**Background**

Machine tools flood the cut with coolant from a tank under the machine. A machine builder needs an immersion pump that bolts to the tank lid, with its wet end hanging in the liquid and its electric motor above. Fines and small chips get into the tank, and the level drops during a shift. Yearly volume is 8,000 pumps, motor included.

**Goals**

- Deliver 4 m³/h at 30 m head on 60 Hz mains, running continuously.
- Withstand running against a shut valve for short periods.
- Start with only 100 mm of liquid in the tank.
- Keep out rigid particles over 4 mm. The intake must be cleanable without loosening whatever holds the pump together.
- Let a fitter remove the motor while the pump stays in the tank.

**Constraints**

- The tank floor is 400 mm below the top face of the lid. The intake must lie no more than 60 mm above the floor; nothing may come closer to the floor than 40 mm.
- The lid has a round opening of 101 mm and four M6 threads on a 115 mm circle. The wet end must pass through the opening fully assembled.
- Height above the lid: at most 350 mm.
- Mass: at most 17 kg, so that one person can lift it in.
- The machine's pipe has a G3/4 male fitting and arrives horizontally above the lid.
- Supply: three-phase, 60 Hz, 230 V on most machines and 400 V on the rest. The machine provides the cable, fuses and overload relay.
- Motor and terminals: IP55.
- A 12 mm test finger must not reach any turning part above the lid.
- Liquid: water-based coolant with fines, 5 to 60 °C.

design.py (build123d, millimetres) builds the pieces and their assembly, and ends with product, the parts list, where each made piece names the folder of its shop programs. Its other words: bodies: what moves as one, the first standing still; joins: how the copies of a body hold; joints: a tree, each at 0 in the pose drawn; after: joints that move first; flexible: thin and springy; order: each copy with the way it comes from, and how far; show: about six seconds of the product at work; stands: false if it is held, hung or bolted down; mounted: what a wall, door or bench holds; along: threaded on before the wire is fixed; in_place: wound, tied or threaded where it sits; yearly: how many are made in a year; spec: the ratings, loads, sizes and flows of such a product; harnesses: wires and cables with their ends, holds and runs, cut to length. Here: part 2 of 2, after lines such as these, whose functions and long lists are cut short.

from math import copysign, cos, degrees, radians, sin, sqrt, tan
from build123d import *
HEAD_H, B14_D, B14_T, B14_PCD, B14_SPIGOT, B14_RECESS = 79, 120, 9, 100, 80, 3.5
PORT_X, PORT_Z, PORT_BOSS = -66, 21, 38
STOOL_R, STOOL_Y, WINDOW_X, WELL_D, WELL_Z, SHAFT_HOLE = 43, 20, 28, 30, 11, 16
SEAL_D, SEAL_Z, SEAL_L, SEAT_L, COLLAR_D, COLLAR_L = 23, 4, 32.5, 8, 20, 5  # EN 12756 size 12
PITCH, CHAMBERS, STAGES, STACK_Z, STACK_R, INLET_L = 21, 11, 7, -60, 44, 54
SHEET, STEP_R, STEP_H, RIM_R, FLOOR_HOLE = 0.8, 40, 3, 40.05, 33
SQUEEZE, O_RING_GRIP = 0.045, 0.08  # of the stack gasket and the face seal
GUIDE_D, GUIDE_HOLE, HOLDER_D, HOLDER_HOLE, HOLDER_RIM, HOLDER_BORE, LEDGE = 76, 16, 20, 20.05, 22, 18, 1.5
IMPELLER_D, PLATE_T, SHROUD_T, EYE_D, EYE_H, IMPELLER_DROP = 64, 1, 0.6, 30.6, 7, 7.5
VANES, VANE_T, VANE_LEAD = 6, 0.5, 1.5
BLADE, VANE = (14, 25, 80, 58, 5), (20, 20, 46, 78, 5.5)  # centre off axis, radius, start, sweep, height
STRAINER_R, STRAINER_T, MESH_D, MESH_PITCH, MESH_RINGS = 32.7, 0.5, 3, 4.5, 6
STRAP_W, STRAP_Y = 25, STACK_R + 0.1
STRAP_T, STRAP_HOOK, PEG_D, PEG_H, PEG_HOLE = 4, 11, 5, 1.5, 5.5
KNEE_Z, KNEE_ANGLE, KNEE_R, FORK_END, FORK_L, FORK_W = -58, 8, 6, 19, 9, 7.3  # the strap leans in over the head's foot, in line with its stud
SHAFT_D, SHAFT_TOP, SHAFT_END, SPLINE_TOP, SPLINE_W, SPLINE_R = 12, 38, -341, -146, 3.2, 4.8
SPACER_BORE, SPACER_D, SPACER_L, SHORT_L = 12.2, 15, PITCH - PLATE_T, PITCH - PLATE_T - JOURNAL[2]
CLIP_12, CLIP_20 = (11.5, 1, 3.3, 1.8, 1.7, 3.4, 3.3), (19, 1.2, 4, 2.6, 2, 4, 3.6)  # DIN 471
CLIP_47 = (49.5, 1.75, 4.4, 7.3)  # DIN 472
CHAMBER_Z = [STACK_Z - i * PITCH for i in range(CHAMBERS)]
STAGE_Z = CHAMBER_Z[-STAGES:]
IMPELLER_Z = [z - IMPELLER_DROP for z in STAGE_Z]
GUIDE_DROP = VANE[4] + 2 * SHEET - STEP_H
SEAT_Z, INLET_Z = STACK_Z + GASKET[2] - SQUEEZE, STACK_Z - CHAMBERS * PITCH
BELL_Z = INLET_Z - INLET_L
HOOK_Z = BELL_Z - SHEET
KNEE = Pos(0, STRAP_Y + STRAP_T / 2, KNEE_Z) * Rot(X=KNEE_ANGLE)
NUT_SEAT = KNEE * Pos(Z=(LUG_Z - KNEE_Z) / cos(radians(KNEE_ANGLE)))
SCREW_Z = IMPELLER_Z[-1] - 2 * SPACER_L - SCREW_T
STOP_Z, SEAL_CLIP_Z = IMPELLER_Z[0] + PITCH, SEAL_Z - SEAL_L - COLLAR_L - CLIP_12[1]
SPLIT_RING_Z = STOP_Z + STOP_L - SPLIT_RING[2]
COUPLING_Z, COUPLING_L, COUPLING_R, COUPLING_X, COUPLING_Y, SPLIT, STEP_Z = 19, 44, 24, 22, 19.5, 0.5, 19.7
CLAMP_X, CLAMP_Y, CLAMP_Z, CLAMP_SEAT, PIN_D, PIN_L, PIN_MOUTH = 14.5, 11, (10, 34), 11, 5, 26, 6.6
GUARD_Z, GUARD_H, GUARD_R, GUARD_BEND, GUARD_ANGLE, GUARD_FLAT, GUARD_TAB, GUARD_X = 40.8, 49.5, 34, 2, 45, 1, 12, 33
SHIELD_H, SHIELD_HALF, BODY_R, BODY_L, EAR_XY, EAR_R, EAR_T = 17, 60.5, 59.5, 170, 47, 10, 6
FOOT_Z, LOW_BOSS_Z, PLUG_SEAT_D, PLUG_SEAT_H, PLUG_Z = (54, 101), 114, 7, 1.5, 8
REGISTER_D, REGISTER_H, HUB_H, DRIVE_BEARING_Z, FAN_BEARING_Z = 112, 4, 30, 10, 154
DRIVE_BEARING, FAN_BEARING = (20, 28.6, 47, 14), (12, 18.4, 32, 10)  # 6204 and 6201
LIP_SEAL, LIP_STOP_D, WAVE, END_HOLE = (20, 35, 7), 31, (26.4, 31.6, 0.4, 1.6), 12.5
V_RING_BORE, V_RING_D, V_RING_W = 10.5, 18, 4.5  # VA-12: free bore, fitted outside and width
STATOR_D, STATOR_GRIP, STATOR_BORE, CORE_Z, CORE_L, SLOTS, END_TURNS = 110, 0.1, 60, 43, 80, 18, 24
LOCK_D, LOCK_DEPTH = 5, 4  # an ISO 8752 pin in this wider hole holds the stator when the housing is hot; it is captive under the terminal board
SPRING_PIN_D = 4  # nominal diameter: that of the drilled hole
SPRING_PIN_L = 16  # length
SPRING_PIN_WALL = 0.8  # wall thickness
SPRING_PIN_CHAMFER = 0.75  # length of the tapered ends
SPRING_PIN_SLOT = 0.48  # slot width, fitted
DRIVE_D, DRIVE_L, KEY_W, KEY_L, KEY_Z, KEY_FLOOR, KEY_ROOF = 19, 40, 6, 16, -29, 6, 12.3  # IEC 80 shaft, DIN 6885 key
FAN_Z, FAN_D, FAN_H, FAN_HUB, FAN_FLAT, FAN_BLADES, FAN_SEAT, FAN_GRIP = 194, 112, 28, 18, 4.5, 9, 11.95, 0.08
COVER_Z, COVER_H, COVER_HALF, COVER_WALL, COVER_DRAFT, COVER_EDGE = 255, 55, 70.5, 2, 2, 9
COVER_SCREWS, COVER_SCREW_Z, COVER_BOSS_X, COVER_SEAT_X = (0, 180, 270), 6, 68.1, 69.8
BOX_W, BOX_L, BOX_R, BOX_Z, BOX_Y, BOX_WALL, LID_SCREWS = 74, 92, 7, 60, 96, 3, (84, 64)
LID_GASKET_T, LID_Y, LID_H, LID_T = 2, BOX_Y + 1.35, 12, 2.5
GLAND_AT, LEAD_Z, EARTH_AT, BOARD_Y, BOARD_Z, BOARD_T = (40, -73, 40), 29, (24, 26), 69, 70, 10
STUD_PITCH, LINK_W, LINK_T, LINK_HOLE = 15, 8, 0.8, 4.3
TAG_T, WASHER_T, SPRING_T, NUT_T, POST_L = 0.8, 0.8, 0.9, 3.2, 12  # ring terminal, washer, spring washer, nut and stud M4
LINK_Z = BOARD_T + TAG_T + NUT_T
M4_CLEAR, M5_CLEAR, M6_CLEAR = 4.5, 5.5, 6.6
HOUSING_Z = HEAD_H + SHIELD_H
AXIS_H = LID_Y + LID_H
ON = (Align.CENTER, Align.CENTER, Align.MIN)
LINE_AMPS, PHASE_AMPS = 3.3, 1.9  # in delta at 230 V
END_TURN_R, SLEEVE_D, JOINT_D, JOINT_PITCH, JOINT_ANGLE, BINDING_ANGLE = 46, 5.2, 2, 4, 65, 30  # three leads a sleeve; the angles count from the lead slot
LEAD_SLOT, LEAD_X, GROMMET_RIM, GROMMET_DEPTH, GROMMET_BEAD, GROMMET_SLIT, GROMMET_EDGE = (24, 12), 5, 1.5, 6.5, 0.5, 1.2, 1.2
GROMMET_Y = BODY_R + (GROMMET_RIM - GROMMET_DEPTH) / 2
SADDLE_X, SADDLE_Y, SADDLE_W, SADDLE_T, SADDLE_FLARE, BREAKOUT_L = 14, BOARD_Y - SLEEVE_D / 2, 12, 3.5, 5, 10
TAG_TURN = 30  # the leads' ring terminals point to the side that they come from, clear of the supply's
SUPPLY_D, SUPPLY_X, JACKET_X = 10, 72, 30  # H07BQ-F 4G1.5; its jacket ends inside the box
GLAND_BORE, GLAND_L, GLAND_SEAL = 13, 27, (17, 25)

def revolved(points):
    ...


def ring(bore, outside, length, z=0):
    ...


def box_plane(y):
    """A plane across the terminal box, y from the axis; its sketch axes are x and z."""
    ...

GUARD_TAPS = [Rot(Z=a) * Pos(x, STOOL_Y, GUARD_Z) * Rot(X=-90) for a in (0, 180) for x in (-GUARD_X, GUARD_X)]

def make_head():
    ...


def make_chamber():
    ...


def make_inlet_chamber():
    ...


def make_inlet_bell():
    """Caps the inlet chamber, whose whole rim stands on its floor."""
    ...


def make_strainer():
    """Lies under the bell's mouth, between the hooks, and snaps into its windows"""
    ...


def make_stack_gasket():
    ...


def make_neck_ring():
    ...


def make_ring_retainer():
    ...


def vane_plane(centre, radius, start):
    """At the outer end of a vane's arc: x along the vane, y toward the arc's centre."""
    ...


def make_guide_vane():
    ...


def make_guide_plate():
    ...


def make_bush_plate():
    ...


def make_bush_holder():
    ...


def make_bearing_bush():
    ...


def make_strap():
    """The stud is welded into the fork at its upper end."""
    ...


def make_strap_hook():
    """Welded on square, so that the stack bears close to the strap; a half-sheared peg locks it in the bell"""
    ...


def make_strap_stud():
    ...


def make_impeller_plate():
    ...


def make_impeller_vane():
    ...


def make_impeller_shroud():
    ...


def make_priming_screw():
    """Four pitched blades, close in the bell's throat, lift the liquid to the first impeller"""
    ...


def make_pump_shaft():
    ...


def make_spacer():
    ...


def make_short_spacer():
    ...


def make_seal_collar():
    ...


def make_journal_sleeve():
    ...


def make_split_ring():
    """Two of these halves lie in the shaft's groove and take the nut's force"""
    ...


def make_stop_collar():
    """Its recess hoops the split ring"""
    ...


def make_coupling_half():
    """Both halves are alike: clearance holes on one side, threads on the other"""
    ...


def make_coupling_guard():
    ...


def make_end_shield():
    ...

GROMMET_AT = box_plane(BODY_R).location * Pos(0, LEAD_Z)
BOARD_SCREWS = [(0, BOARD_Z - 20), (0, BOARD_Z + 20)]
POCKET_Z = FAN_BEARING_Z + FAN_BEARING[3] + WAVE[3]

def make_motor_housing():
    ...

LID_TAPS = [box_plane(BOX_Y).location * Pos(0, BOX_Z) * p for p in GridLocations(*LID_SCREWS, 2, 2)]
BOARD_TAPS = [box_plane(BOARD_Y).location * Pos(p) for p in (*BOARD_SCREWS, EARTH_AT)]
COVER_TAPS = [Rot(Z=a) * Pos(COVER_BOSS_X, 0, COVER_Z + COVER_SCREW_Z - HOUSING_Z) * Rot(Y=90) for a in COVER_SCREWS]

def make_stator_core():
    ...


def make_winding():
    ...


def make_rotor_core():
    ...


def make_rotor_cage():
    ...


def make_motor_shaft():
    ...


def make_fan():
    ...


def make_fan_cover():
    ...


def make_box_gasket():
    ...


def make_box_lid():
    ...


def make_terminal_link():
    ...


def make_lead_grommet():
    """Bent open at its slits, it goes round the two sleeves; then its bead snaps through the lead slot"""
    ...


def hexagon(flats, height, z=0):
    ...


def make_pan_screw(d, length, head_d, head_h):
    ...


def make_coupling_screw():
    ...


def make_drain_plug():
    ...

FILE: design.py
def make_motor_bolt():
    with BuildPart() as bolt:
        add([hexagon(10, 4), ring(0, 6, 20, -20)])
    return bolt.part


def make_nut(d, flats, height, collar=0):
    with BuildPart() as nut:
        add([hexagon(flats, height), ring(0, flats - 1, height + collar)])
        Hole(d / 2)
    return nut.part


def make_circlip(groove, t, lug, back, hole, wide, gap):
    r, across = groove / 2, (gap + wide) / 2
    with BuildPart() as clip:
        with BuildSketch() as flat:
            with Locations((0, 0.2 * back)):
                Circle(r + 0.8 * back)
            with Locations((-across, -0.6 * r), (across, -0.6 * r)):
                Rectangle(wide, r + lug, align=(Align.CENTER, Align.MAX))
            Circle(r + lug, mode=Mode.INTERSECT)
            Circle(r, mode=Mode.SUBTRACT)
            Rectangle(gap, groove, align=(Align.CENTER, Align.MAX), mode=Mode.SUBTRACT)
            fillet(flat.vertices(), 0.15 * back)
            with Locations((0, -sqrt((r + lug - hole) ** 2 - across**2))), GridLocations(2 * across, 0, 2, 1):
                Circle(hole / 2, mode=Mode.SUBTRACT)
        extrude(amount=t)
    return clip.part


def make_bore_circlip():
    """Without its eyes for the pliers"""
    groove, t, width, gap = CLIP_47
    with BuildPart() as clip:
        add(ring(groove - 2 * width, groove, t))
        Box(gap, groove, t, align=(Align.CENTER, Align.MAX, Align.MIN), mode=Mode.SUBTRACT)
    return clip.part


def make_bearing(bore, race, outside, width):
    """The inner ring, and the outer ring with the row of balls."""
    with BuildPart() as outer:
        add(ring(race, outside, width))
        with Locations((0, 0, width / 2)):
            Torus(race / 2 + width / 6, width / 4)
    return ring(bore, race, width) - outer.part, outer.part


def make_spring_pin_pin():
    with BuildPart() as pin:
        with Locations((0, 0, -SPRING_PIN_L / 2)):
            Cylinder(SPRING_PIN_D / 2, SPRING_PIN_L)
            chamfer(pin.edges().filter_by(GeomType.CIRCLE), SPRING_PIN_CHAMFER, 0.5 * SPRING_PIN_WALL)
            Cylinder(SPRING_PIN_D / 2 - SPRING_PIN_WALL, SPRING_PIN_L, mode=Mode.SUBTRACT)
        with Locations((0, -SPRING_PIN_D / 2, -SPRING_PIN_L / 2)):
            Box(SPRING_PIN_SLOT, SPRING_PIN_D, SPRING_PIN_L, mode=Mode.SUBTRACT)
    return pin.part


def make_wave_washer():
    """Drawn pressed to its fitted height"""
    bore, outside, t, height = WAVE
    turns = [radians(a) for a in range(0, 360, 10)]
    rims = [Edge.make_spline([(d / 2 * cos(a), d / 2 * sin(a), (height - t) / 2 * (1 + cos(3 * a))) for a in turns], periodic=True) for d in (bore, outside)]
    with BuildPart() as washer:
        extrude(Face.make_surface_from_curves(*rims), amount=t, dir=(0, 0, 1))
    return washer.part


def make_lip_seal():
    r, out, w = LIP_SEAL[0] / 2, LIP_SEAL[1] / 2, LIP_SEAL[2]
    return revolved([(r + 1.5, 0), (out, 0), (out, w), (out - 2, w), (out - 2, 2), (r + 2.5, 2), (r + 2.5, 6.5), (r + 1.5, 6.5), (r, 5), (r + 1.5, 2)])


def make_v_ring():
    r, out = V_RING_BORE / 2, V_RING_D / 2
    return revolved([(r, V_RING_W), (out, V_RING_W), (out, 2.2), (r + 2, 2.2), (out, 0.5), (out, 0), (out - 0.5, 0), (r, 1.8)])


def make_seal_seat():
    r = (SEAL_D + O_RING_GRIP) / 2
    return revolved([(6.5, 0), (r, 0), (r, SEAT_L, 0.5), (6.5, SEAT_L)])


def make_seal_head():
    r, length = (SHAFT_D - O_RING_GRIP) / 2, SEAL_L - SEAT_L
    return revolved([(r, 0), (11, 0), (11, 4), (10, 4), (10, 15), (11, 15), (11, length - 2), (9, length - 2), (9, length), (7, length), (7, length - 2), (r, length - 2)])


TERMINALS = [(x * STUD_PITCH, y * STUD_PITCH / 2) for y in (-1, 1) for x in (-1, 0, 1)]
STUDS = dict(zip(("U1", "V1", "W1", "W2", "U2", "V2"), TERMINALS))  # IEC 60034-8
STACK_TOPS = [(x, y, LINK_Z + LINK_T + TAG_T * (y < 0)) for x, y in TERMINALS]  # the supply's rings lie on the links at U1, V1 and W1


def make_terminal_board():
    with BuildPart() as board:
        Box(44, 28, BOARD_T, align=ON)
        Box(12, 50, 3, align=ON)
        with Locations(*[(0, z - BOARD_Z) for _, z in BOARD_SCREWS]):
            Hole(M4_CLEAR / 2)
        with Locations(*TERMINALS):
            Cylinder(2, BOARD_T + POST_L, align=ON)
    return board.part


def make_spring_washer():
    with BuildPart() as washer:
        add(ring(4.1, 7.6, SPRING_T))
        Box(4, 0.3, SPRING_T, align=Align.MIN, mode=Mode.SUBTRACT)
    return washer.part


def make_cable_gland():
    """Body, dome nut and seal as one, tightened on the supply cable"""
    low, high = GLAND_SEAL
    with BuildPart() as gland:
        add(revolved([(0, -8), (10, -8), (10, 0), (12, 0), (12, GLAND_L, 5), (0, GLAND_L)]))
        add([hexagon(24.2, 5.5, 1), hexagon(24.2, 10, 7.5)])
        Hole(GLAND_BORE / 2)
        add(ring(SUPPLY_D, GLAND_BORE, high - low, low))
    return gland.part


# ---------------------------------------------------------------- assembly

def at(z, x=0, y=0):
    return Location((0, 0, AXIS_H), (90, 0, 0)) * Pos(x, y, z)


def point(z, x=0, y=0):
    return [x, -z, AXIS_H + y]


if __name__ == "__main__":
    chamber, guide_plate, guide_vane = make_chamber(), make_guide_plate(), make_guide_vane()
    neck_ring, retainer, spacer, short_spacer = make_neck_ring(), make_ring_retainer(), make_spacer(), make_short_spacer()
    plate, blade, shroud = make_impeller_plate(), make_impeller_vane(), make_impeller_shroud()
    strap, hook, stud = make_strap(), make_strap_hook(), make_strap_stud()
    half, guard, link, spring_washer = make_coupling_half(), make_coupling_guard(), make_terminal_link(), make_spring_washer()
    m4x8, m4x10, m5x16 = make_pan_screw(4, 8, 8, 3.1), make_pan_screw(4, 10, 8, 3.1), make_pan_screw(5, 16, 9.5, 3.7)
    coupling_screw, motor_bolt, circlip = make_coupling_screw(), make_motor_bolt(), make_circlip(*CLIP_12)
    lock_nut, washer, terminal_nut = make_nut(8, 13, 6.8, 2.4), ring(8.4, 16, 1.6), make_nut(4, 7, 3.2)
    drive_bearing, fan_bearing = make_bearing(*DRIVE_BEARING), make_bearing(*FAN_BEARING)
    sides = [Rot(Z=0), Rot(Z=180)]
    floors = [at(z + STEP_H) for z in STAGE_Z[1:] + [INLET_Z]]
    vanes, blades = ([p * vane_plane(*v[:3]).location for p in PolarLocations(0, VANES)] for v in (VANE, BLADE))
    motor, housing, first = at(HEAD_H), at(HOUSING_Z), IMPELLER_Z[-1]
    board = housing * box_plane(BOARD_Y).location * Pos(0, BOARD_Z)
    assembly = Compound(children=[
        at(0) * make_head(),  # Head-1
        at(STACK_Z) * make_stack_gasket(),  # Stack gasket-1
        *[at(z) * chamber for z in CHAMBER_Z],  # Chamber
        at(INLET_Z) * make_inlet_chamber(),  # Inlet chamber-1
        at(BELL_Z) * make_inlet_bell(),  # Inlet bell-1
        at(HOOK_Z - STRAINER_T) * make_strainer(),  # Strainer-1
        *[at(z - GUIDE_DROP + SHEET) * p * guide_vane for z in STAGE_Z for p in vanes],  # Guide vane
        *[at(z - GUIDE_DROP) * guide_plate for z in STAGE_Z[:-1]],  # Guide plate
        at(STAGE_Z[-1] - GUIDE_DROP) * make_bush_plate(),  # Bush plate-1
        at(STAGE_Z[-1] - GUIDE_DROP) * make_bush_holder(),  # Bush holder-1
        at(STAGE_Z[-1] - GUIDE_DROP + LEDGE) * make_bearing_bush(),  # Bearing bush-1
        *[p * neck_ring for p in floors],  # Neck ring
        *[p * retainer for p in floors],  # Ring retainer
        *[at(HOOK_Z) * s * Pos(Y=STRAP_Y) * strap for s in sides],  # Strap
        *[at(HOOK_Z) * s * Pos(Y=STRAP_Y) * hook for s in sides],  # Strap hook
        *[at(0) * s * KNEE * Pos(Z=FORK_END - FORK_L) * stud for s in sides],  # Strap stud
        *[at(0) * s * NUT_SEAT * washer for s in sides],  # Washer
        *[at(0) * s * NUT_SEAT * Pos(Z=1.6) * lock_nut for s in sides],  # Lock nut
        at(0) * make_pump_shaft(),  # Pump shaft-1
        *[at(SPLIT_RING_Z) * s * make_split_ring() for s in sides],  # Split ring
        at(STOP_Z) * make_stop_collar(),  # Stop collar-1
        at(SEAL_CLIP_Z) * circlip,  # Circlip-1
        *[at(z) * plate for z in IMPELLER_Z],  # Impeller plate
        *[at(z - BLADE[4]) * p * blade for z in IMPELLER_Z for p in blades],  # Impeller vane
        *[at(z - BLADE[4] - SHROUD_T) * shroud for z in IMPELLER_Z],  # Impeller shroud
        *[at(z + PLATE_T) * spacer for z in IMPELLER_Z[:-1]],  # Spacer
        *[at(first - i * SPACER_L) * spacer for i in (1, 2)],  # Spacer
        *[at(z) * short_spacer for z in (first + PITCH - SHORT_L, SCREW_Z - SHORT_L)],  # Short spacer
        at(first + PLATE_T) * make_journal_sleeve(),  # Journal sleeve-1
        at(SCREW_Z) * make_priming_screw(),  # Priming screw-1
        at(SCREW_Z - SHORT_L - 1.6) * washer,  # Washer-3
        at(SCREW_Z - SHORT_L - 1.6) * Rot(X=180) * lock_nut,  # Lock nut-3
        at(SEAL_Z - SEAL_L - COLLAR_L) * make_seal_collar(),  # Seal collar-1
        at(SEAL_Z - SEAL_L) * make_seal_head(),  # Seal head-1
        at(SEAL_Z - SEAT_L) * make_seal_seat(),  # Seal seat-1
        *[at(COUPLING_Z) * s * half for s in sides],  # Coupling half
        at(COUPLING_Z + CLAMP_Z[0], y=PIN_L / 2) * Rot(X=90) * ring(0, PIN_D, PIN_L),  # Shaft pin-1
        *[at(COUPLING_Z + z) * s * Pos(CLAMP_X, CLAMP_Y) * Rot(X=-90) * coupling_screw for s in sides for z in CLAMP_Z],  # Coupling screw
        *[at(GUARD_Z) * s * Pos(Y=STOOL_Y) * guard for s in sides],  # Coupling guard
        *[at(0) * p * Pos(Z=SHEET) * m4x8 for p in GUARD_TAPS],  # Guard screw
        *[at(HEAD_H - B14_T) * p * Rot(X=180) * motor_bolt for p in PolarLocations(B14_PCD / 2, 4, 45)],  # Motor bolt
        motor * make_end_shield(),  # End shield-1
        motor * make_lip_seal(),  # Lip seal-1
        motor * Pos(0, BODY_R - PLUG_SEAT_H, PLUG_Z) * Rot(X=-90) * make_drain_plug(),  # Drain plug-1
        motor * make_motor_shaft(),  # Motor shaft-1
        motor * Pos(0, KEY_FLOOR, KEY_Z) * Rot(-90, 0, 90) * extrude(SlotOverall(KEY_L, KEY_W), KEY_W),  # Key-1
        motor * Pos(Z=DRIVE_BEARING_Z) * drive_bearing[0],  # Drive bearing inner-1
        motor * Pos(Z=DRIVE_BEARING_Z) * drive_bearing[1],  # Drive bearing outer-1
        motor * Pos(Z=DRIVE_BEARING_Z - CLIP_20[1]) * make_circlip(*CLIP_20),  # Bearing circlip-1
        motor * Pos(Z=DRIVE_BEARING_Z + DRIVE_BEARING[3]) * make_bore_circlip(),  # Bore circlip-1
        housing * make_motor_housing(),  # Motor housing-1
        *[housing * Pos(Z=EAR_T) * p * m5x16 for p in GridLocations(2 * EAR_XY, 2 * EAR_XY, 2, 2)],  # Corner screw
        housing * Pos(Z=CORE_Z) * make_stator_core(),  # Stator core-1
        housing * Pos(Z=CORE_Z) * make_winding(),  # Winding-1
        housing * box_plane(STATOR_D / 2 - LOCK_DEPTH).location * Pos(0, BOARD_Z, SPRING_PIN_L) * Rot(Z=90) * make_spring_pin_pin(),  # Stator pin-1
        housing * Pos(Z=CORE_Z) * make_rotor_core(),  # Rotor core-1
        housing * Pos(Z=CORE_Z) * make_rotor_cage(),  # Rotor cage-1
        housing * Pos(Z=FAN_BEARING_Z) * fan_bearing[0],  # Fan bearing inner-1
        housing * Pos(Z=FAN_BEARING_Z) * fan_bearing[1],  # Fan bearing outer-1
        housing * Pos(Z=POCKET_Z - WAVE[3]) * make_wave_washer(),  # Wave washer-1
        housing * Pos(Z=BODY_L) * make_v_ring(),  # V-ring-1
        motor * Pos(Z=FAN_Z) * make_fan(),  # Fan-1
        motor * Pos(Z=FAN_Z + FAN_HUB) * circlip,  # Circlip-2
        at(COVER_Z) * make_fan_cover(),  # Fan cover-1
        *[housing * p * Pos(Z=COVER_SEAT_X - COVER_BOSS_X) * m4x8 for p in COVER_TAPS],  # Cover screw
        board * make_terminal_board(),  # Terminal board-1
        *[housing * p * Pos(Z=3) * m4x10 for p in BOARD_TAPS[:2]],  # Board screw
        *[board * Pos(x, y, BOARD_T + TAG_T) * terminal_nut for x, y in TERMINALS],  # Terminal nut
        *[board * Pos(x, 0, LINK_Z) * link for x, _ in TERMINALS[:3]],  # Terminal link
        *[board * Pos(top) * spring_washer for top in STACK_TOPS],  # Spring washer
        *[board * Pos(top) * Pos(Z=SPRING_T) * terminal_nut for top in STACK_TOPS],  # Terminal nut
        housing * BOARD_TAPS[2] * ring(4.3, 9, WASHER_T),  # Earth washer-1
        housing * BOARD_TAPS[2] * Pos(Z=WASHER_T + TAG_T) * spring_washer,  # Spring washer-7
        housing * BOARD_TAPS[2] * Pos(Z=WASHER_T + TAG_T + SPRING_T) * m4x10,  # Earth screw-1
        housing * GROMMET_AT * make_lead_grommet(),  # Lead grommet-1
        housing * Pos(GLAND_AT) * Rot(Y=90) * make_cable_gland(),  # Cable gland-1
        housing * box_plane(BOX_Y).location * Pos(0, BOX_Z) * make_box_gasket(),  # Box gasket-1
        housing * box_plane(LID_Y).location * Pos(0, BOX_Z) * make_box_lid(),  # Box lid-1
        *[housing * p * Pos(Z=LID_Y + LID_T - BOX_Y) * m4x10 for p in LID_TAPS],  # Lid screw
    ])


# ---------------------------------------------------------------- product

FAN_END, WET_END, TOP, UNDER, RIGHT, LEFT = [0, -1, 0], [0, 1, 0], [0, 0, 1], [0, 0, -1], [1, 0, 0], [-1, 0, 0]


def made(material, finish, *names, **more):
    return {n: {"folder": n.lower().replace(" ", "_"), "material": material, "finish": finish, **more} for n in names}


def copies(name, count, first=1):
    return [f"{name}-{first + i}" for i in range(count)]


def put(names, way=None, travel=None):
    return {"put": [names] if isinstance(names, str) else names, **({"from": way, "travel": travel} if way else {})}


def male(d, pitch, start, end):
    return {"male": True, "d": d, "pitch": pitch, "from": start, "to": end}


def stage(n):
    """The welds and the assembly steps of stage n, counted from the head. Vanes are laser welded through the plates."""
    shell, guide = f"Chamber-{CHAMBERS - STAGES + n}", f"Guide plate-{n}" if n < STAGES else "Bush plate-1"
    back, front = f"Impeller plate-{n}", f"Impeller shroud-{n}"
    fixed, turning = (copies(name, VANES, VANES * (n - 1) + 1) for name in ("Guide vane", "Impeller vane"))
    welds = [[v, p, "weld"] for v in fixed for p in (shell, guide)] + [[v, p, "weld"] for v in turning for p in (back, front)]
    steps = [put(guide), *[put("Bush holder-1", FAN_END, 20)] * (n == STAGES), put(fixed, FAN_END, 20), put(shell, FAN_END, 40)]
    if n > 1:
        welds.append([f"Ring retainer-{n - 1}", shell, "weld"])
        steps += [put(f"Ring retainer-{n - 1}", FAN_END, 20), put(f"Neck ring-{n - 1}", FAN_END, 20)]
    if n == STAGES:
        steps.append(put("Bearing bush-1", FAN_END, 20))
    spacers = [f"Spacer-{n}"] if n < STAGES else ["Short spacer-1", "Journal sleeve-1"]
    return welds, [{"group": f"chamber {n}", "steps": steps},
                   {"group": f"impeller {n}", "steps": [put(back), put(turning, WET_END, 20), put(front, WET_END, 20)]},
                   *[put(name, WET_END, 230) for name in (*spacers, f"@chamber {n}", f"@impeller {n}")]]


def strap_steps(n, side):
    """The strap goes in from the side and up onto its peg. The nuts are drawn up with the stack lying straight in a V-block."""
    stud = Vector(0, -cos(radians(KNEE_ANGLE)), -side * sin(radians(KNEE_ANGLE)))
    away = list(stud.cross(Vector(40 * side, 0, 0)))
    return [{"group": f"strap {n}", "steps": [put(f"Strap-{n}"), put(f"Strap hook-{n}", [0, 0, -side], 20), put(f"Strap stud-{n}", list(stud), 20)]},
            {"put": [f"@strap {n}"], "path": [list(stud * -(PEG_H + 0.2)), [0, 0, 40 * side]]},
            *[{"put": [f"{name}-{n}"], "path": [list(stud * travel), away]} for name, travel in (("Washer", 13), ("Lock nut", 11.3))]]


def in_box(x, y, z):
    """A point of the housing, y from the axis toward the terminal box."""
    return point(HOUSING_Z + z, x, -y)


def on_end_turn(angle, d, way):
    """Where a joint or sleeve of diameter d lies on the winding, and its way toward the lead slot."""
    a, r = radians(angle), END_TURN_R + d / 2
    return {"on": "Winding-1", "at": in_box(r * sin(a), r * cos(a), LEAD_Z), way: [-copysign(cos(a), a), 0, -abs(sin(a))]}


def stud_ring(stud, level, turn=0):
    (x, y), a = STUDS[stud], radians(turn)
    return {**RING, "on": "Terminal board-1", "at": in_box(x, BOARD_Y + level, BOARD_Z + y), "out": [sin(a), -copysign(cos(a), y), 0]}


def tails(start, wires, **more):
    return [{"via": [start, length, *[in_box(*p) for p in way], end], **more} for end, _, length, way in wires]


def stator_leads(name, side, leads, onward=(), **holds):
    """Three class H leads in a glass-silicone sleeve, welded to the coil ends. Each joint is sleeved; all is bound down with glass tape and varnished."""
    sleeve = ["coils", 29, "binding", 26.5, "grommet", *onward]
    return {"name": name, "after": "Winding-1",
            "ends": {"coils": {"by": "weld", **on_end_turn(side * JOINT_ANGLE, JOINT_D, "out"), "row": FAN_END, "pitch": JOINT_PITCH},
                     **{stud: {**stud_ring(stud, BOARD_T, side * TAG_TURN), "after": "Board screw-1"} for stud, *_ in leads}},
            "holds": {"binding": {"by": "tape", **on_end_turn(side * BINDING_ANGLE, SLEEVE_D, "along")},
                      "grommet": {"by": "Lead grommet-1", "at": in_box(side * LEAD_X, GROMMET_Y, LEAD_Z), "along": UNDER, "after": "Lead grommet-1"}, **holds},
            "runs": [{"via": sleeve, "cover": "white sleeve"}, *tails(sleeve[-1], leads)],
            "wires": [[stud, f"coils.{pin}", f"{stud}.1", f"0.75 mm2 silicone 600 V {colour}", PHASE_AMPS] for pin, (stud, colour, *_) in enumerate(leads, 1)]}


def supply():
    """The machine tool's cable, fitted on site and drawn to just outside the gland; switch, fuses and overload relay are in the machine's cabinet"""
    x, y, z = GLAND_AT
    seal = x + sum(GLAND_SEAL) / 2
    rings = {f"L{n}": stud_ring(stud, LINK_Z + LINK_T) for n, (stud, *_) in enumerate(STARTS, 1)}
    rings["PE"] = {**RING, "on": "Earth screw-1", "at": in_box(EARTH_AT[0], BOARD_Y + WASHER_T, EARTH_AT[1]), "out": LEFT}  # its seat is kept free of paint
    cores = [[net, str(pin), str(pin), colour, 0 if net == "PE" else LINE_AMPS] for pin, (net, colour, *_) in enumerate(CORES, 1)]
    return {"name": "Supply", "after": "Earth washer-1",
            "ends": {"mains": {"by": "open", "at": in_box(SUPPLY_X, -y, z), "out": LEFT},
                     "jacket": {"by": "strip", "at": in_box(JACKET_X, -y, z), "along": LEFT},
                     **{net: {**end, "fitted_in_place": True} for net, end in rings.items()}},  # crimped with the cable pushed well through the slack gland
            "holds": {"gland": {"by": "Cable gland-1", "at": in_box(seal, -y, z), "along": LEFT, "after": "Terminal nut-7"}},
            "runs": [["mains", SUPPLY_X - seal, "gland", seal - JACKET_X, "jacket"], *tails("jacket", CORES[:3]), *tails("jacket", CORES[3:], dressed=True)],
            "cables": [{"kind": "4x1.5 PUR cable H07BQ-F", "d": SUPPLY_D, "from": "mains", "to": "jacket", "cores": cores}],
            "wires": [[net, f"jacket.{pin}", f"{net}.1", f"1.5 mm2 {colour}", amps] for net, pin, _, colour, amps in cores]}


RING = {"by": "ring M4", "row": UNDER}  # tinned copper, crimped, with a nylon sleeve for 105 C
# Each wire's terminal, colour and free length, and where the fitter leads it
STARTS = [("U1", "brown", 50, [(-10, 70, 26), (-22, 73, 31), (-26, 78, 42)]),
          ("V1", "black", 45, [(-8, 73, 26), (-13, 78, 38)]),
          ("W1", "grey", 45, [(-4, 74, 27), (1, 78, 39)])]
FINISHES = [("U2", "red", 40, [(18, 67, 92), (16, 77, 97)]),
            ("V2", "orange", 40, [(23, 65, 88), (28, 74, 95)]),
            ("W2", "violet", 48, [(11, 67, 94), (3, 76, 98)])]
CORES = [("L1", "brown", 62, [(16, 79, 36), (0, 89, 34), (-13, 88, 41)]),
         ("L2", "black", 42, [(16, 75, 40), (4, 86, 40)]),
         ("L3", "grey", 30, [(18, 82, 42)]),
         # The earth core's loop makes it the longest, and the last to tear off
         ("PE", "green-yellow", 80, [(22, 76, 38), (18, 86, 34), (15, 96, 30), (6, 99, 25), (-2, 92, 23), (-2, 82, 23), (4, 74, 25)])]
FACE_SEAL = {"bought": "mechanical shaft seal EN 12756 12 x 23 x 32.5, carbide faces, FKM, sprung", "material": "stainless steel 316", "finish": "stainless steel", "grams": 20}
product = {
    "name": "Immersion coolant pump",
    "yearly": 8000,
    "pieces": {
        **made("cast iron", "black paint", "Head"),
        **made("ductile iron", "blackened steel", "Coupling half"),  # phosphated
        **made("stainless steel 304", "stainless steel", "Chamber", "Inlet chamber", "Inlet bell", "Guide vane", "Guide plate", "Bush plate",
               "Bush holder", "Strap", "Strap hook", "Pump shaft", "Impeller plate", "Impeller vane", "Impeller shroud", "Spacer",
               "Short spacer", "Priming screw", "Seal collar", "Coupling guard", "Strap stud", "Split ring", "Stop collar"),
        **made("stainless spring steel 301", "stainless steel", "Strainer", flexible=True),
        **made("vulcanised fibre", "dark grey", "Stack gasket"),
        **made("stainless steel 304", "stainless steel", "Ring retainer", set=True),  # welded on as a cup, then rolled over the neck ring
        **made("PTFE", "white plastic", "Neck ring"),
        **made("ceramic SiC", "dark grey", "Bearing bush"),
        **made("tungsten carbide", "steel", "Journal sleeve"),
        **made("aluminium A380", "#2b2a2a paint", "End shield", "Motor housing"),
        **made("aluminium A380", "aluminium", "Rotor cage"),
        **made("electrical steel M400-50A", "grey paint", "Stator core", "Rotor core"),  # the stator's coat is insulating epoxy
        **made("copper winding", "copper", "Winding"),
        **made("steel C45", "blackened steel", "Motor shaft"),
        **made("PA6-GF30", "#38393c plastic", "Fan", "Fan cover"),
        **made("PA6-GF30 V0", "#38393c plastic", "Box lid"),
        **made("foam", "black rubber", "Box gasket"),  # closed-cell NBR, self-adhesive
        **made("brass C260", "brass", "Terminal link"),
        **made("silicone", "black rubber", "Lead grommet"),
        **{name: {"bought": size, "material": "stainless steel 304", "finish": "stainless steel"} for name, size in {
            "Washer": "ISO7089 M8", "Lock nut": "ISO7040 M8", "Guard screw": "ISO7045 M4x8"}.items()},
        # Coupling screws (10 N m), motor bolts, drain plug, corner, cover and guard screws go in with thread locker
        **{name: {"bought": size} for name, size in {
            "Shaft pin": "ISO2338 5x26", "Coupling screw": "ISO4762 M6x25", "Motor bolt": "ISO4017 M6x20", "Corner screw": "ISO7045 M5x16",
            "Cover screw": "ISO7045 M4x8", "Earth screw": "ISO7045 M4x10", "Earth washer": "ISO7089 M4", "Board screw": "ISO7045 M4x10",
            "Lid screw": "ISO7045 M4x10", "Drain plug": "ISO4026 M5x5", "Drive bearing inner": "BEARING 6204", "Drive bearing outer": "BEARING 6204",
            "Fan bearing inner": "BEARING 6201", "Fan bearing outer": "BEARING 6201"}.items()},  # shielded, greased for life
        "Seal head": FACE_SEAL, "Seal seat": FACE_SEAL,
        "Circlip": {"bought": "shaft circlip DIN 471 12 x 1, groove 11.5 x 1.1", "material": "stainless spring steel 301", "finish": "stainless steel", "grams": 0.5, "flexible": True},
        "Bearing circlip": {"bought": "shaft circlip DIN 471 20 x 1.2, groove 19 x 1.3", "material": "spring steel", "finish": "blackened steel", "grams": 1.3, "flexible": True},
        "Bore circlip": {"bought": "bore circlip DIN 472 47 x 1.75, groove 49.5 x 1.85", "material": "spring steel", "finish": "blackened steel", "grams": 6.5, "flexible": True},
        "Wave washer": {"bought": "wave spring washer for bearing 6201, 31.6 x 26.4 x 0.4, free height 3, 50 N at 1.6", "material": "spring steel", "finish": "steel", "grams": 0.7, "flexible": True},
        "Key": {"bought": "parallel key DIN6885 A 6 x 6 x 16, steel C45", "material": "steel C45", "finish": "steel", "grams": 4.2},
        "Lip seal": {"bought": "rotary shaft seal 20 x 35 x 7, type A, nbr", "material": "rubber", "finish": "black rubber", "grams": 10},
        "V-ring": {"bought": "V-ring shaft seal VA-12, nbr", "material": "rubber", "finish": "black rubber", "grams": 0.6},
        "Stator pin": {"bought": "slotted spring pin ISO 8752 4 x 16, heavy duty, 11.24 kN", "material": "spring steel", "finish": "blackened steel", "grams": 1},
        "Spring washer": {"bought": "spring lock washer M4, DIN 127 B, 4.1 x 7.6 x 0.9", "material": "zinc steel", "finish": "zinc steel", "grams": 0.2},
        "Terminal nut": {"bought": "ISO4032 M4", "material": "brass", "finish": "brass"},
        "Terminal board": {"bought": "motor terminal board, 6 studs M4, 500 V 16 A", "material": "bakelite", "finish": "beige plastic", "grams": 40,
                           "threads": [male(4, 0.7, [x, y, BOARD_T], [x, y, BOARD_T + POST_L]) for x, y in TERMINALS]},
        "Cable gland": {"bought": "cable gland M20 x 1.5, cable 7 to 13 mm, nylon, IP68", "material": "PA6", "finish": "black plastic", "grams": 13,
                        "threads": [male(20, 1.5, [0, 0, 0], [0, 0, -8])]},
    },
    "bodies": {"frame": ["Head-1"], "rotor": [
        *[f"{name}-1" for name in ("Motor shaft", "Rotor core", "Rotor cage", "Drive bearing inner", "Fan bearing inner", "Bearing circlip", "V-ring", "Fan", "Key",
                                   "Shaft pin", "Pump shaft", "Seal head", "Seal collar", "Journal sleeve", "Priming screw", "Stop collar")],
        *copies("Coupling half", 2), *copies("Coupling screw", 4), *copies("Circlip", 2), *copies("Split ring", 2), *copies("Spacer", STAGES + 1), *copies("Short spacer", 2),
        *copies("Impeller plate", STAGES), *copies("Impeller vane", STAGES * VANES), *copies("Impeller shroud", STAGES), "Washer-3", "Lock nut-3"]},
    "joints": [{"name": "run", "type": "hinge", "on": "frame", "moves": "rotor", "at": point(HOUSING_Z), "axis": FAN_END}],
    "joins": [
        *[weld for n in range(1, STAGES + 1) for weld in stage(n)[0]],
        [f"Ring retainer-{STAGES}", "Inlet chamber-1", "weld"], ["Bush holder-1", "Bush plate-1", "weld"],  # laser, through the lap
        *[[f"Strap hook-{n}", f"Strap-{n}", "weld"] for n in (1, 2)],  # laser, right through the butt
        *[[f"Strap stud-{n}", f"Strap-{n}", "weld"] for n in (1, 2)],  # TIG, along both prongs on both faces
        ["Strainer-1", "Inlet bell-1", "snap"], ["Fan-1", "Motor shaft-1", "press"],
        ["Bearing bush-1", "Bush holder-1", "glue"],  # epoxy, on a ledge
        ["Seal seat-1", "Head-1", "press"], ["Seal head-1", "Pump shaft-1", "press"],  # their O-rings grip, not the metal
        ["Lip seal-1", "End shield-1", "press"], ["V-ring-1", "Motor shaft-1", "press"],  # by their rubber; the lip seal is drawn squeezed
        *[[h, shaft, "clamp"] for h in copies("Coupling half", 2) for shaft in ("Pump shaft-1", "Motor shaft-1")],
        ["Stator core-1", "Motor housing-1", "press"],  # shrunk into the heated housing
        ["Stator pin-1", "Motor housing-1", "press"],  # a slotted pin, drawn sprung shut
        ["Winding-1", "Stator core-1", "glue"],  # impregnating varnish
        ["Rotor cage-1", "Rotor core-1", "overmould"],  # die cast through the slots
        ["Motor shaft-1", "Rotor core-1", "press"], ["Box gasket-1", "Box lid-1", "glue"], ["Lead grommet-1", "Motor housing-1", "snap"],
        ["Drive bearing inner-1", "Motor shaft-1", "press"], ["Fan bearing inner-1", "Motor shaft-1", "press"],
    ],
    # Linked in delta for 230 V: U1 to W2, V1 to U2, W1 to V2
    "harnesses": [
        stator_leads("Phase starts", -1, STARTS),
        stator_leads("Phase finishes", 1, FINISHES, [49, "saddle", BREAKOUT_L, "breakout"],
                     saddle={"by": "Motor housing-1", "at": in_box(SADDLE_X, SADDLE_Y, BOARD_Z), "along": FAN_END, "after": "Terminal board-1"},
                     breakout={"at": in_box(SADDLE_X, SADDLE_Y, BOARD_Z + BREAKOUT_L), "along": FAN_END}),
        supply()],
    "order": [
        put("Pump shaft-1"), put("Split ring-1", TOP, 20), put("Split ring-2", UNDER, 20), put("Stop collar-1", WET_END, 230),
        *[step for n in range(1, STAGES + 1) for step in stage(n)[1]],
        {"group": "inlet", "steps": [put("Inlet chamber-1"), put(f"Ring retainer-{STAGES}", FAN_END, 20), put(f"Neck ring-{STAGES}", FAN_END, 20)]},
        *[put(name, WET_END, 100) for name in ("@inlet", f"Spacer-{STAGES}", f"Spacer-{STAGES + 1}", "Priming screw-1", "Short spacer-2", "Washer-3", "Lock nut-3")],
        *[put(name, FAN_END, 200) for name in (*copies("Chamber", CHAMBERS - STAGES)[::-1], "Stack gasket-1", "Circlip-1", "Seal collar-1",
                                               ["Seal head-1", "Seal seat-1"], "Head-1")],
        put("Inlet bell-1", WET_END, 40), *strap_steps(1, 1), *strap_steps(2, -1), put("Strainer-1", WET_END, 20),
        {"group": "rotor", "steps": [
            put("Rotor core-1"), put("Rotor cage-1", FAN_END, 100),
            put("Motor shaft-1", WET_END, 200),
            put(["Fan bearing inner-1", "Fan bearing outer-1"], FAN_END, 60),
            {"group": "shield", "steps": [put("End shield-1"), put(["Drive bearing inner-1", "Drive bearing outer-1"], FAN_END, 40), put("Bore circlip-1", FAN_END, 20),
                                          put("Drain plug-1", TOP, 20)]},
            put("@shield", WET_END, 90), put("Bearing circlip-1", WET_END, 60), put("Lip seal-1", WET_END, 60), put("Key-1", TOP, 20)]},
        {"group": "stator", "steps": [put("Stator core-1"), {"put": ["Winding-1"], "in_place": "wound"}]},

        {"group": "motor", "steps": [
            put("Motor housing-1"), put("@stator", WET_END, 170), put("Stator pin-1", UNDER, 60),  # the leads ride in, folded into the stator's bore
            put("Lead grommet-1", UNDER, 40),  # once the housing is cool and the leads are drawn through its slot
            put("Wave washer-1", WET_END, 180), put("@rotor", WET_END, 220),
            put(copies("Corner screw", 4), FAN_END, 180), put("V-ring-1", FAN_END, 40),
            put("Fan-1", FAN_END, 40), put("Circlip-2", FAN_END, 30), put("Fan cover-1", FAN_END, 70),
            *[put(name, way, 20) for name, way in zip(copies("Cover screw", 3), (RIGHT, LEFT, UNDER))], put("Cable gland-1", RIGHT, 40),
            *[put(names, UNDER, 50) for names in ("Terminal board-1", copies("Board screw", 2), copies("Terminal nut", 6))]]},
        put("@motor", FAN_END, 60), put(copies("Motor bolt", 4), WET_END, 25), put("Shaft pin-1", TOP, 80),
        put("Coupling half-1", TOP, 80), put("Coupling half-2", UNDER, 80), put(copies("Coupling screw", 2), TOP, 80), put(copies("Coupling screw", 2, 3), UNDER, 80),
        put("Coupling guard-1", TOP, 60), put(copies("Guard screw", 2), TOP, 60), put("Coupling guard-2", UNDER, 60), put(copies("Guard screw", 2, 3), UNDER, 60),
        *[put(names, UNDER, 50) for names in (copies("Terminal link", 3), "Earth washer-1", copies("Spring washer", 7), "Earth screw-1", copies("Terminal nut", 6, 7))],
        {"group": "lid", "steps": [put("Box lid-1"), put("Box gasket-1", TOP, 20)]}, put("@lid", UNDER, 50), put(copies("Lid screw", 4), UNDER, 50),
    ],
    "show": [{"move": {"run": 2160}, "seconds": 6, "steady": True}],
    "stands": False,  # in use it hangs upright from its flange
    "mounted": ["Head-1"],
    "spec": {
        "size": [141, 660, None], "grams": 13600, "volts": 230, "watts": 750, "ip": 55,
        "mates": [["Head-1", "G3/4 port", point(PORT_Z, PORT_X), LEFT], ["Head-1", "PCD 115"],
                  ["End shield-1", "IEC 80 B14 motor", point(HEAD_H), WET_END], ["Head-1", "IEC 80 B14 input", point(HEAD_H), FAN_END]],
        "loads": [{"joint": "run", "newton_metres": 2.5}, {"in": "Head-1", "bar": 5}, {"in": "Chamber-1", "bar": 5}],
        # The liquid divides among holes and blades: each section has the area of the 18 bore or more, not its width
        "flows": [{"of": "water", "bar": 5, "in": point(BELL_Z + 1), "out": point(PORT_Z, PORT_X + 4), "bore": 18}],
    },
}
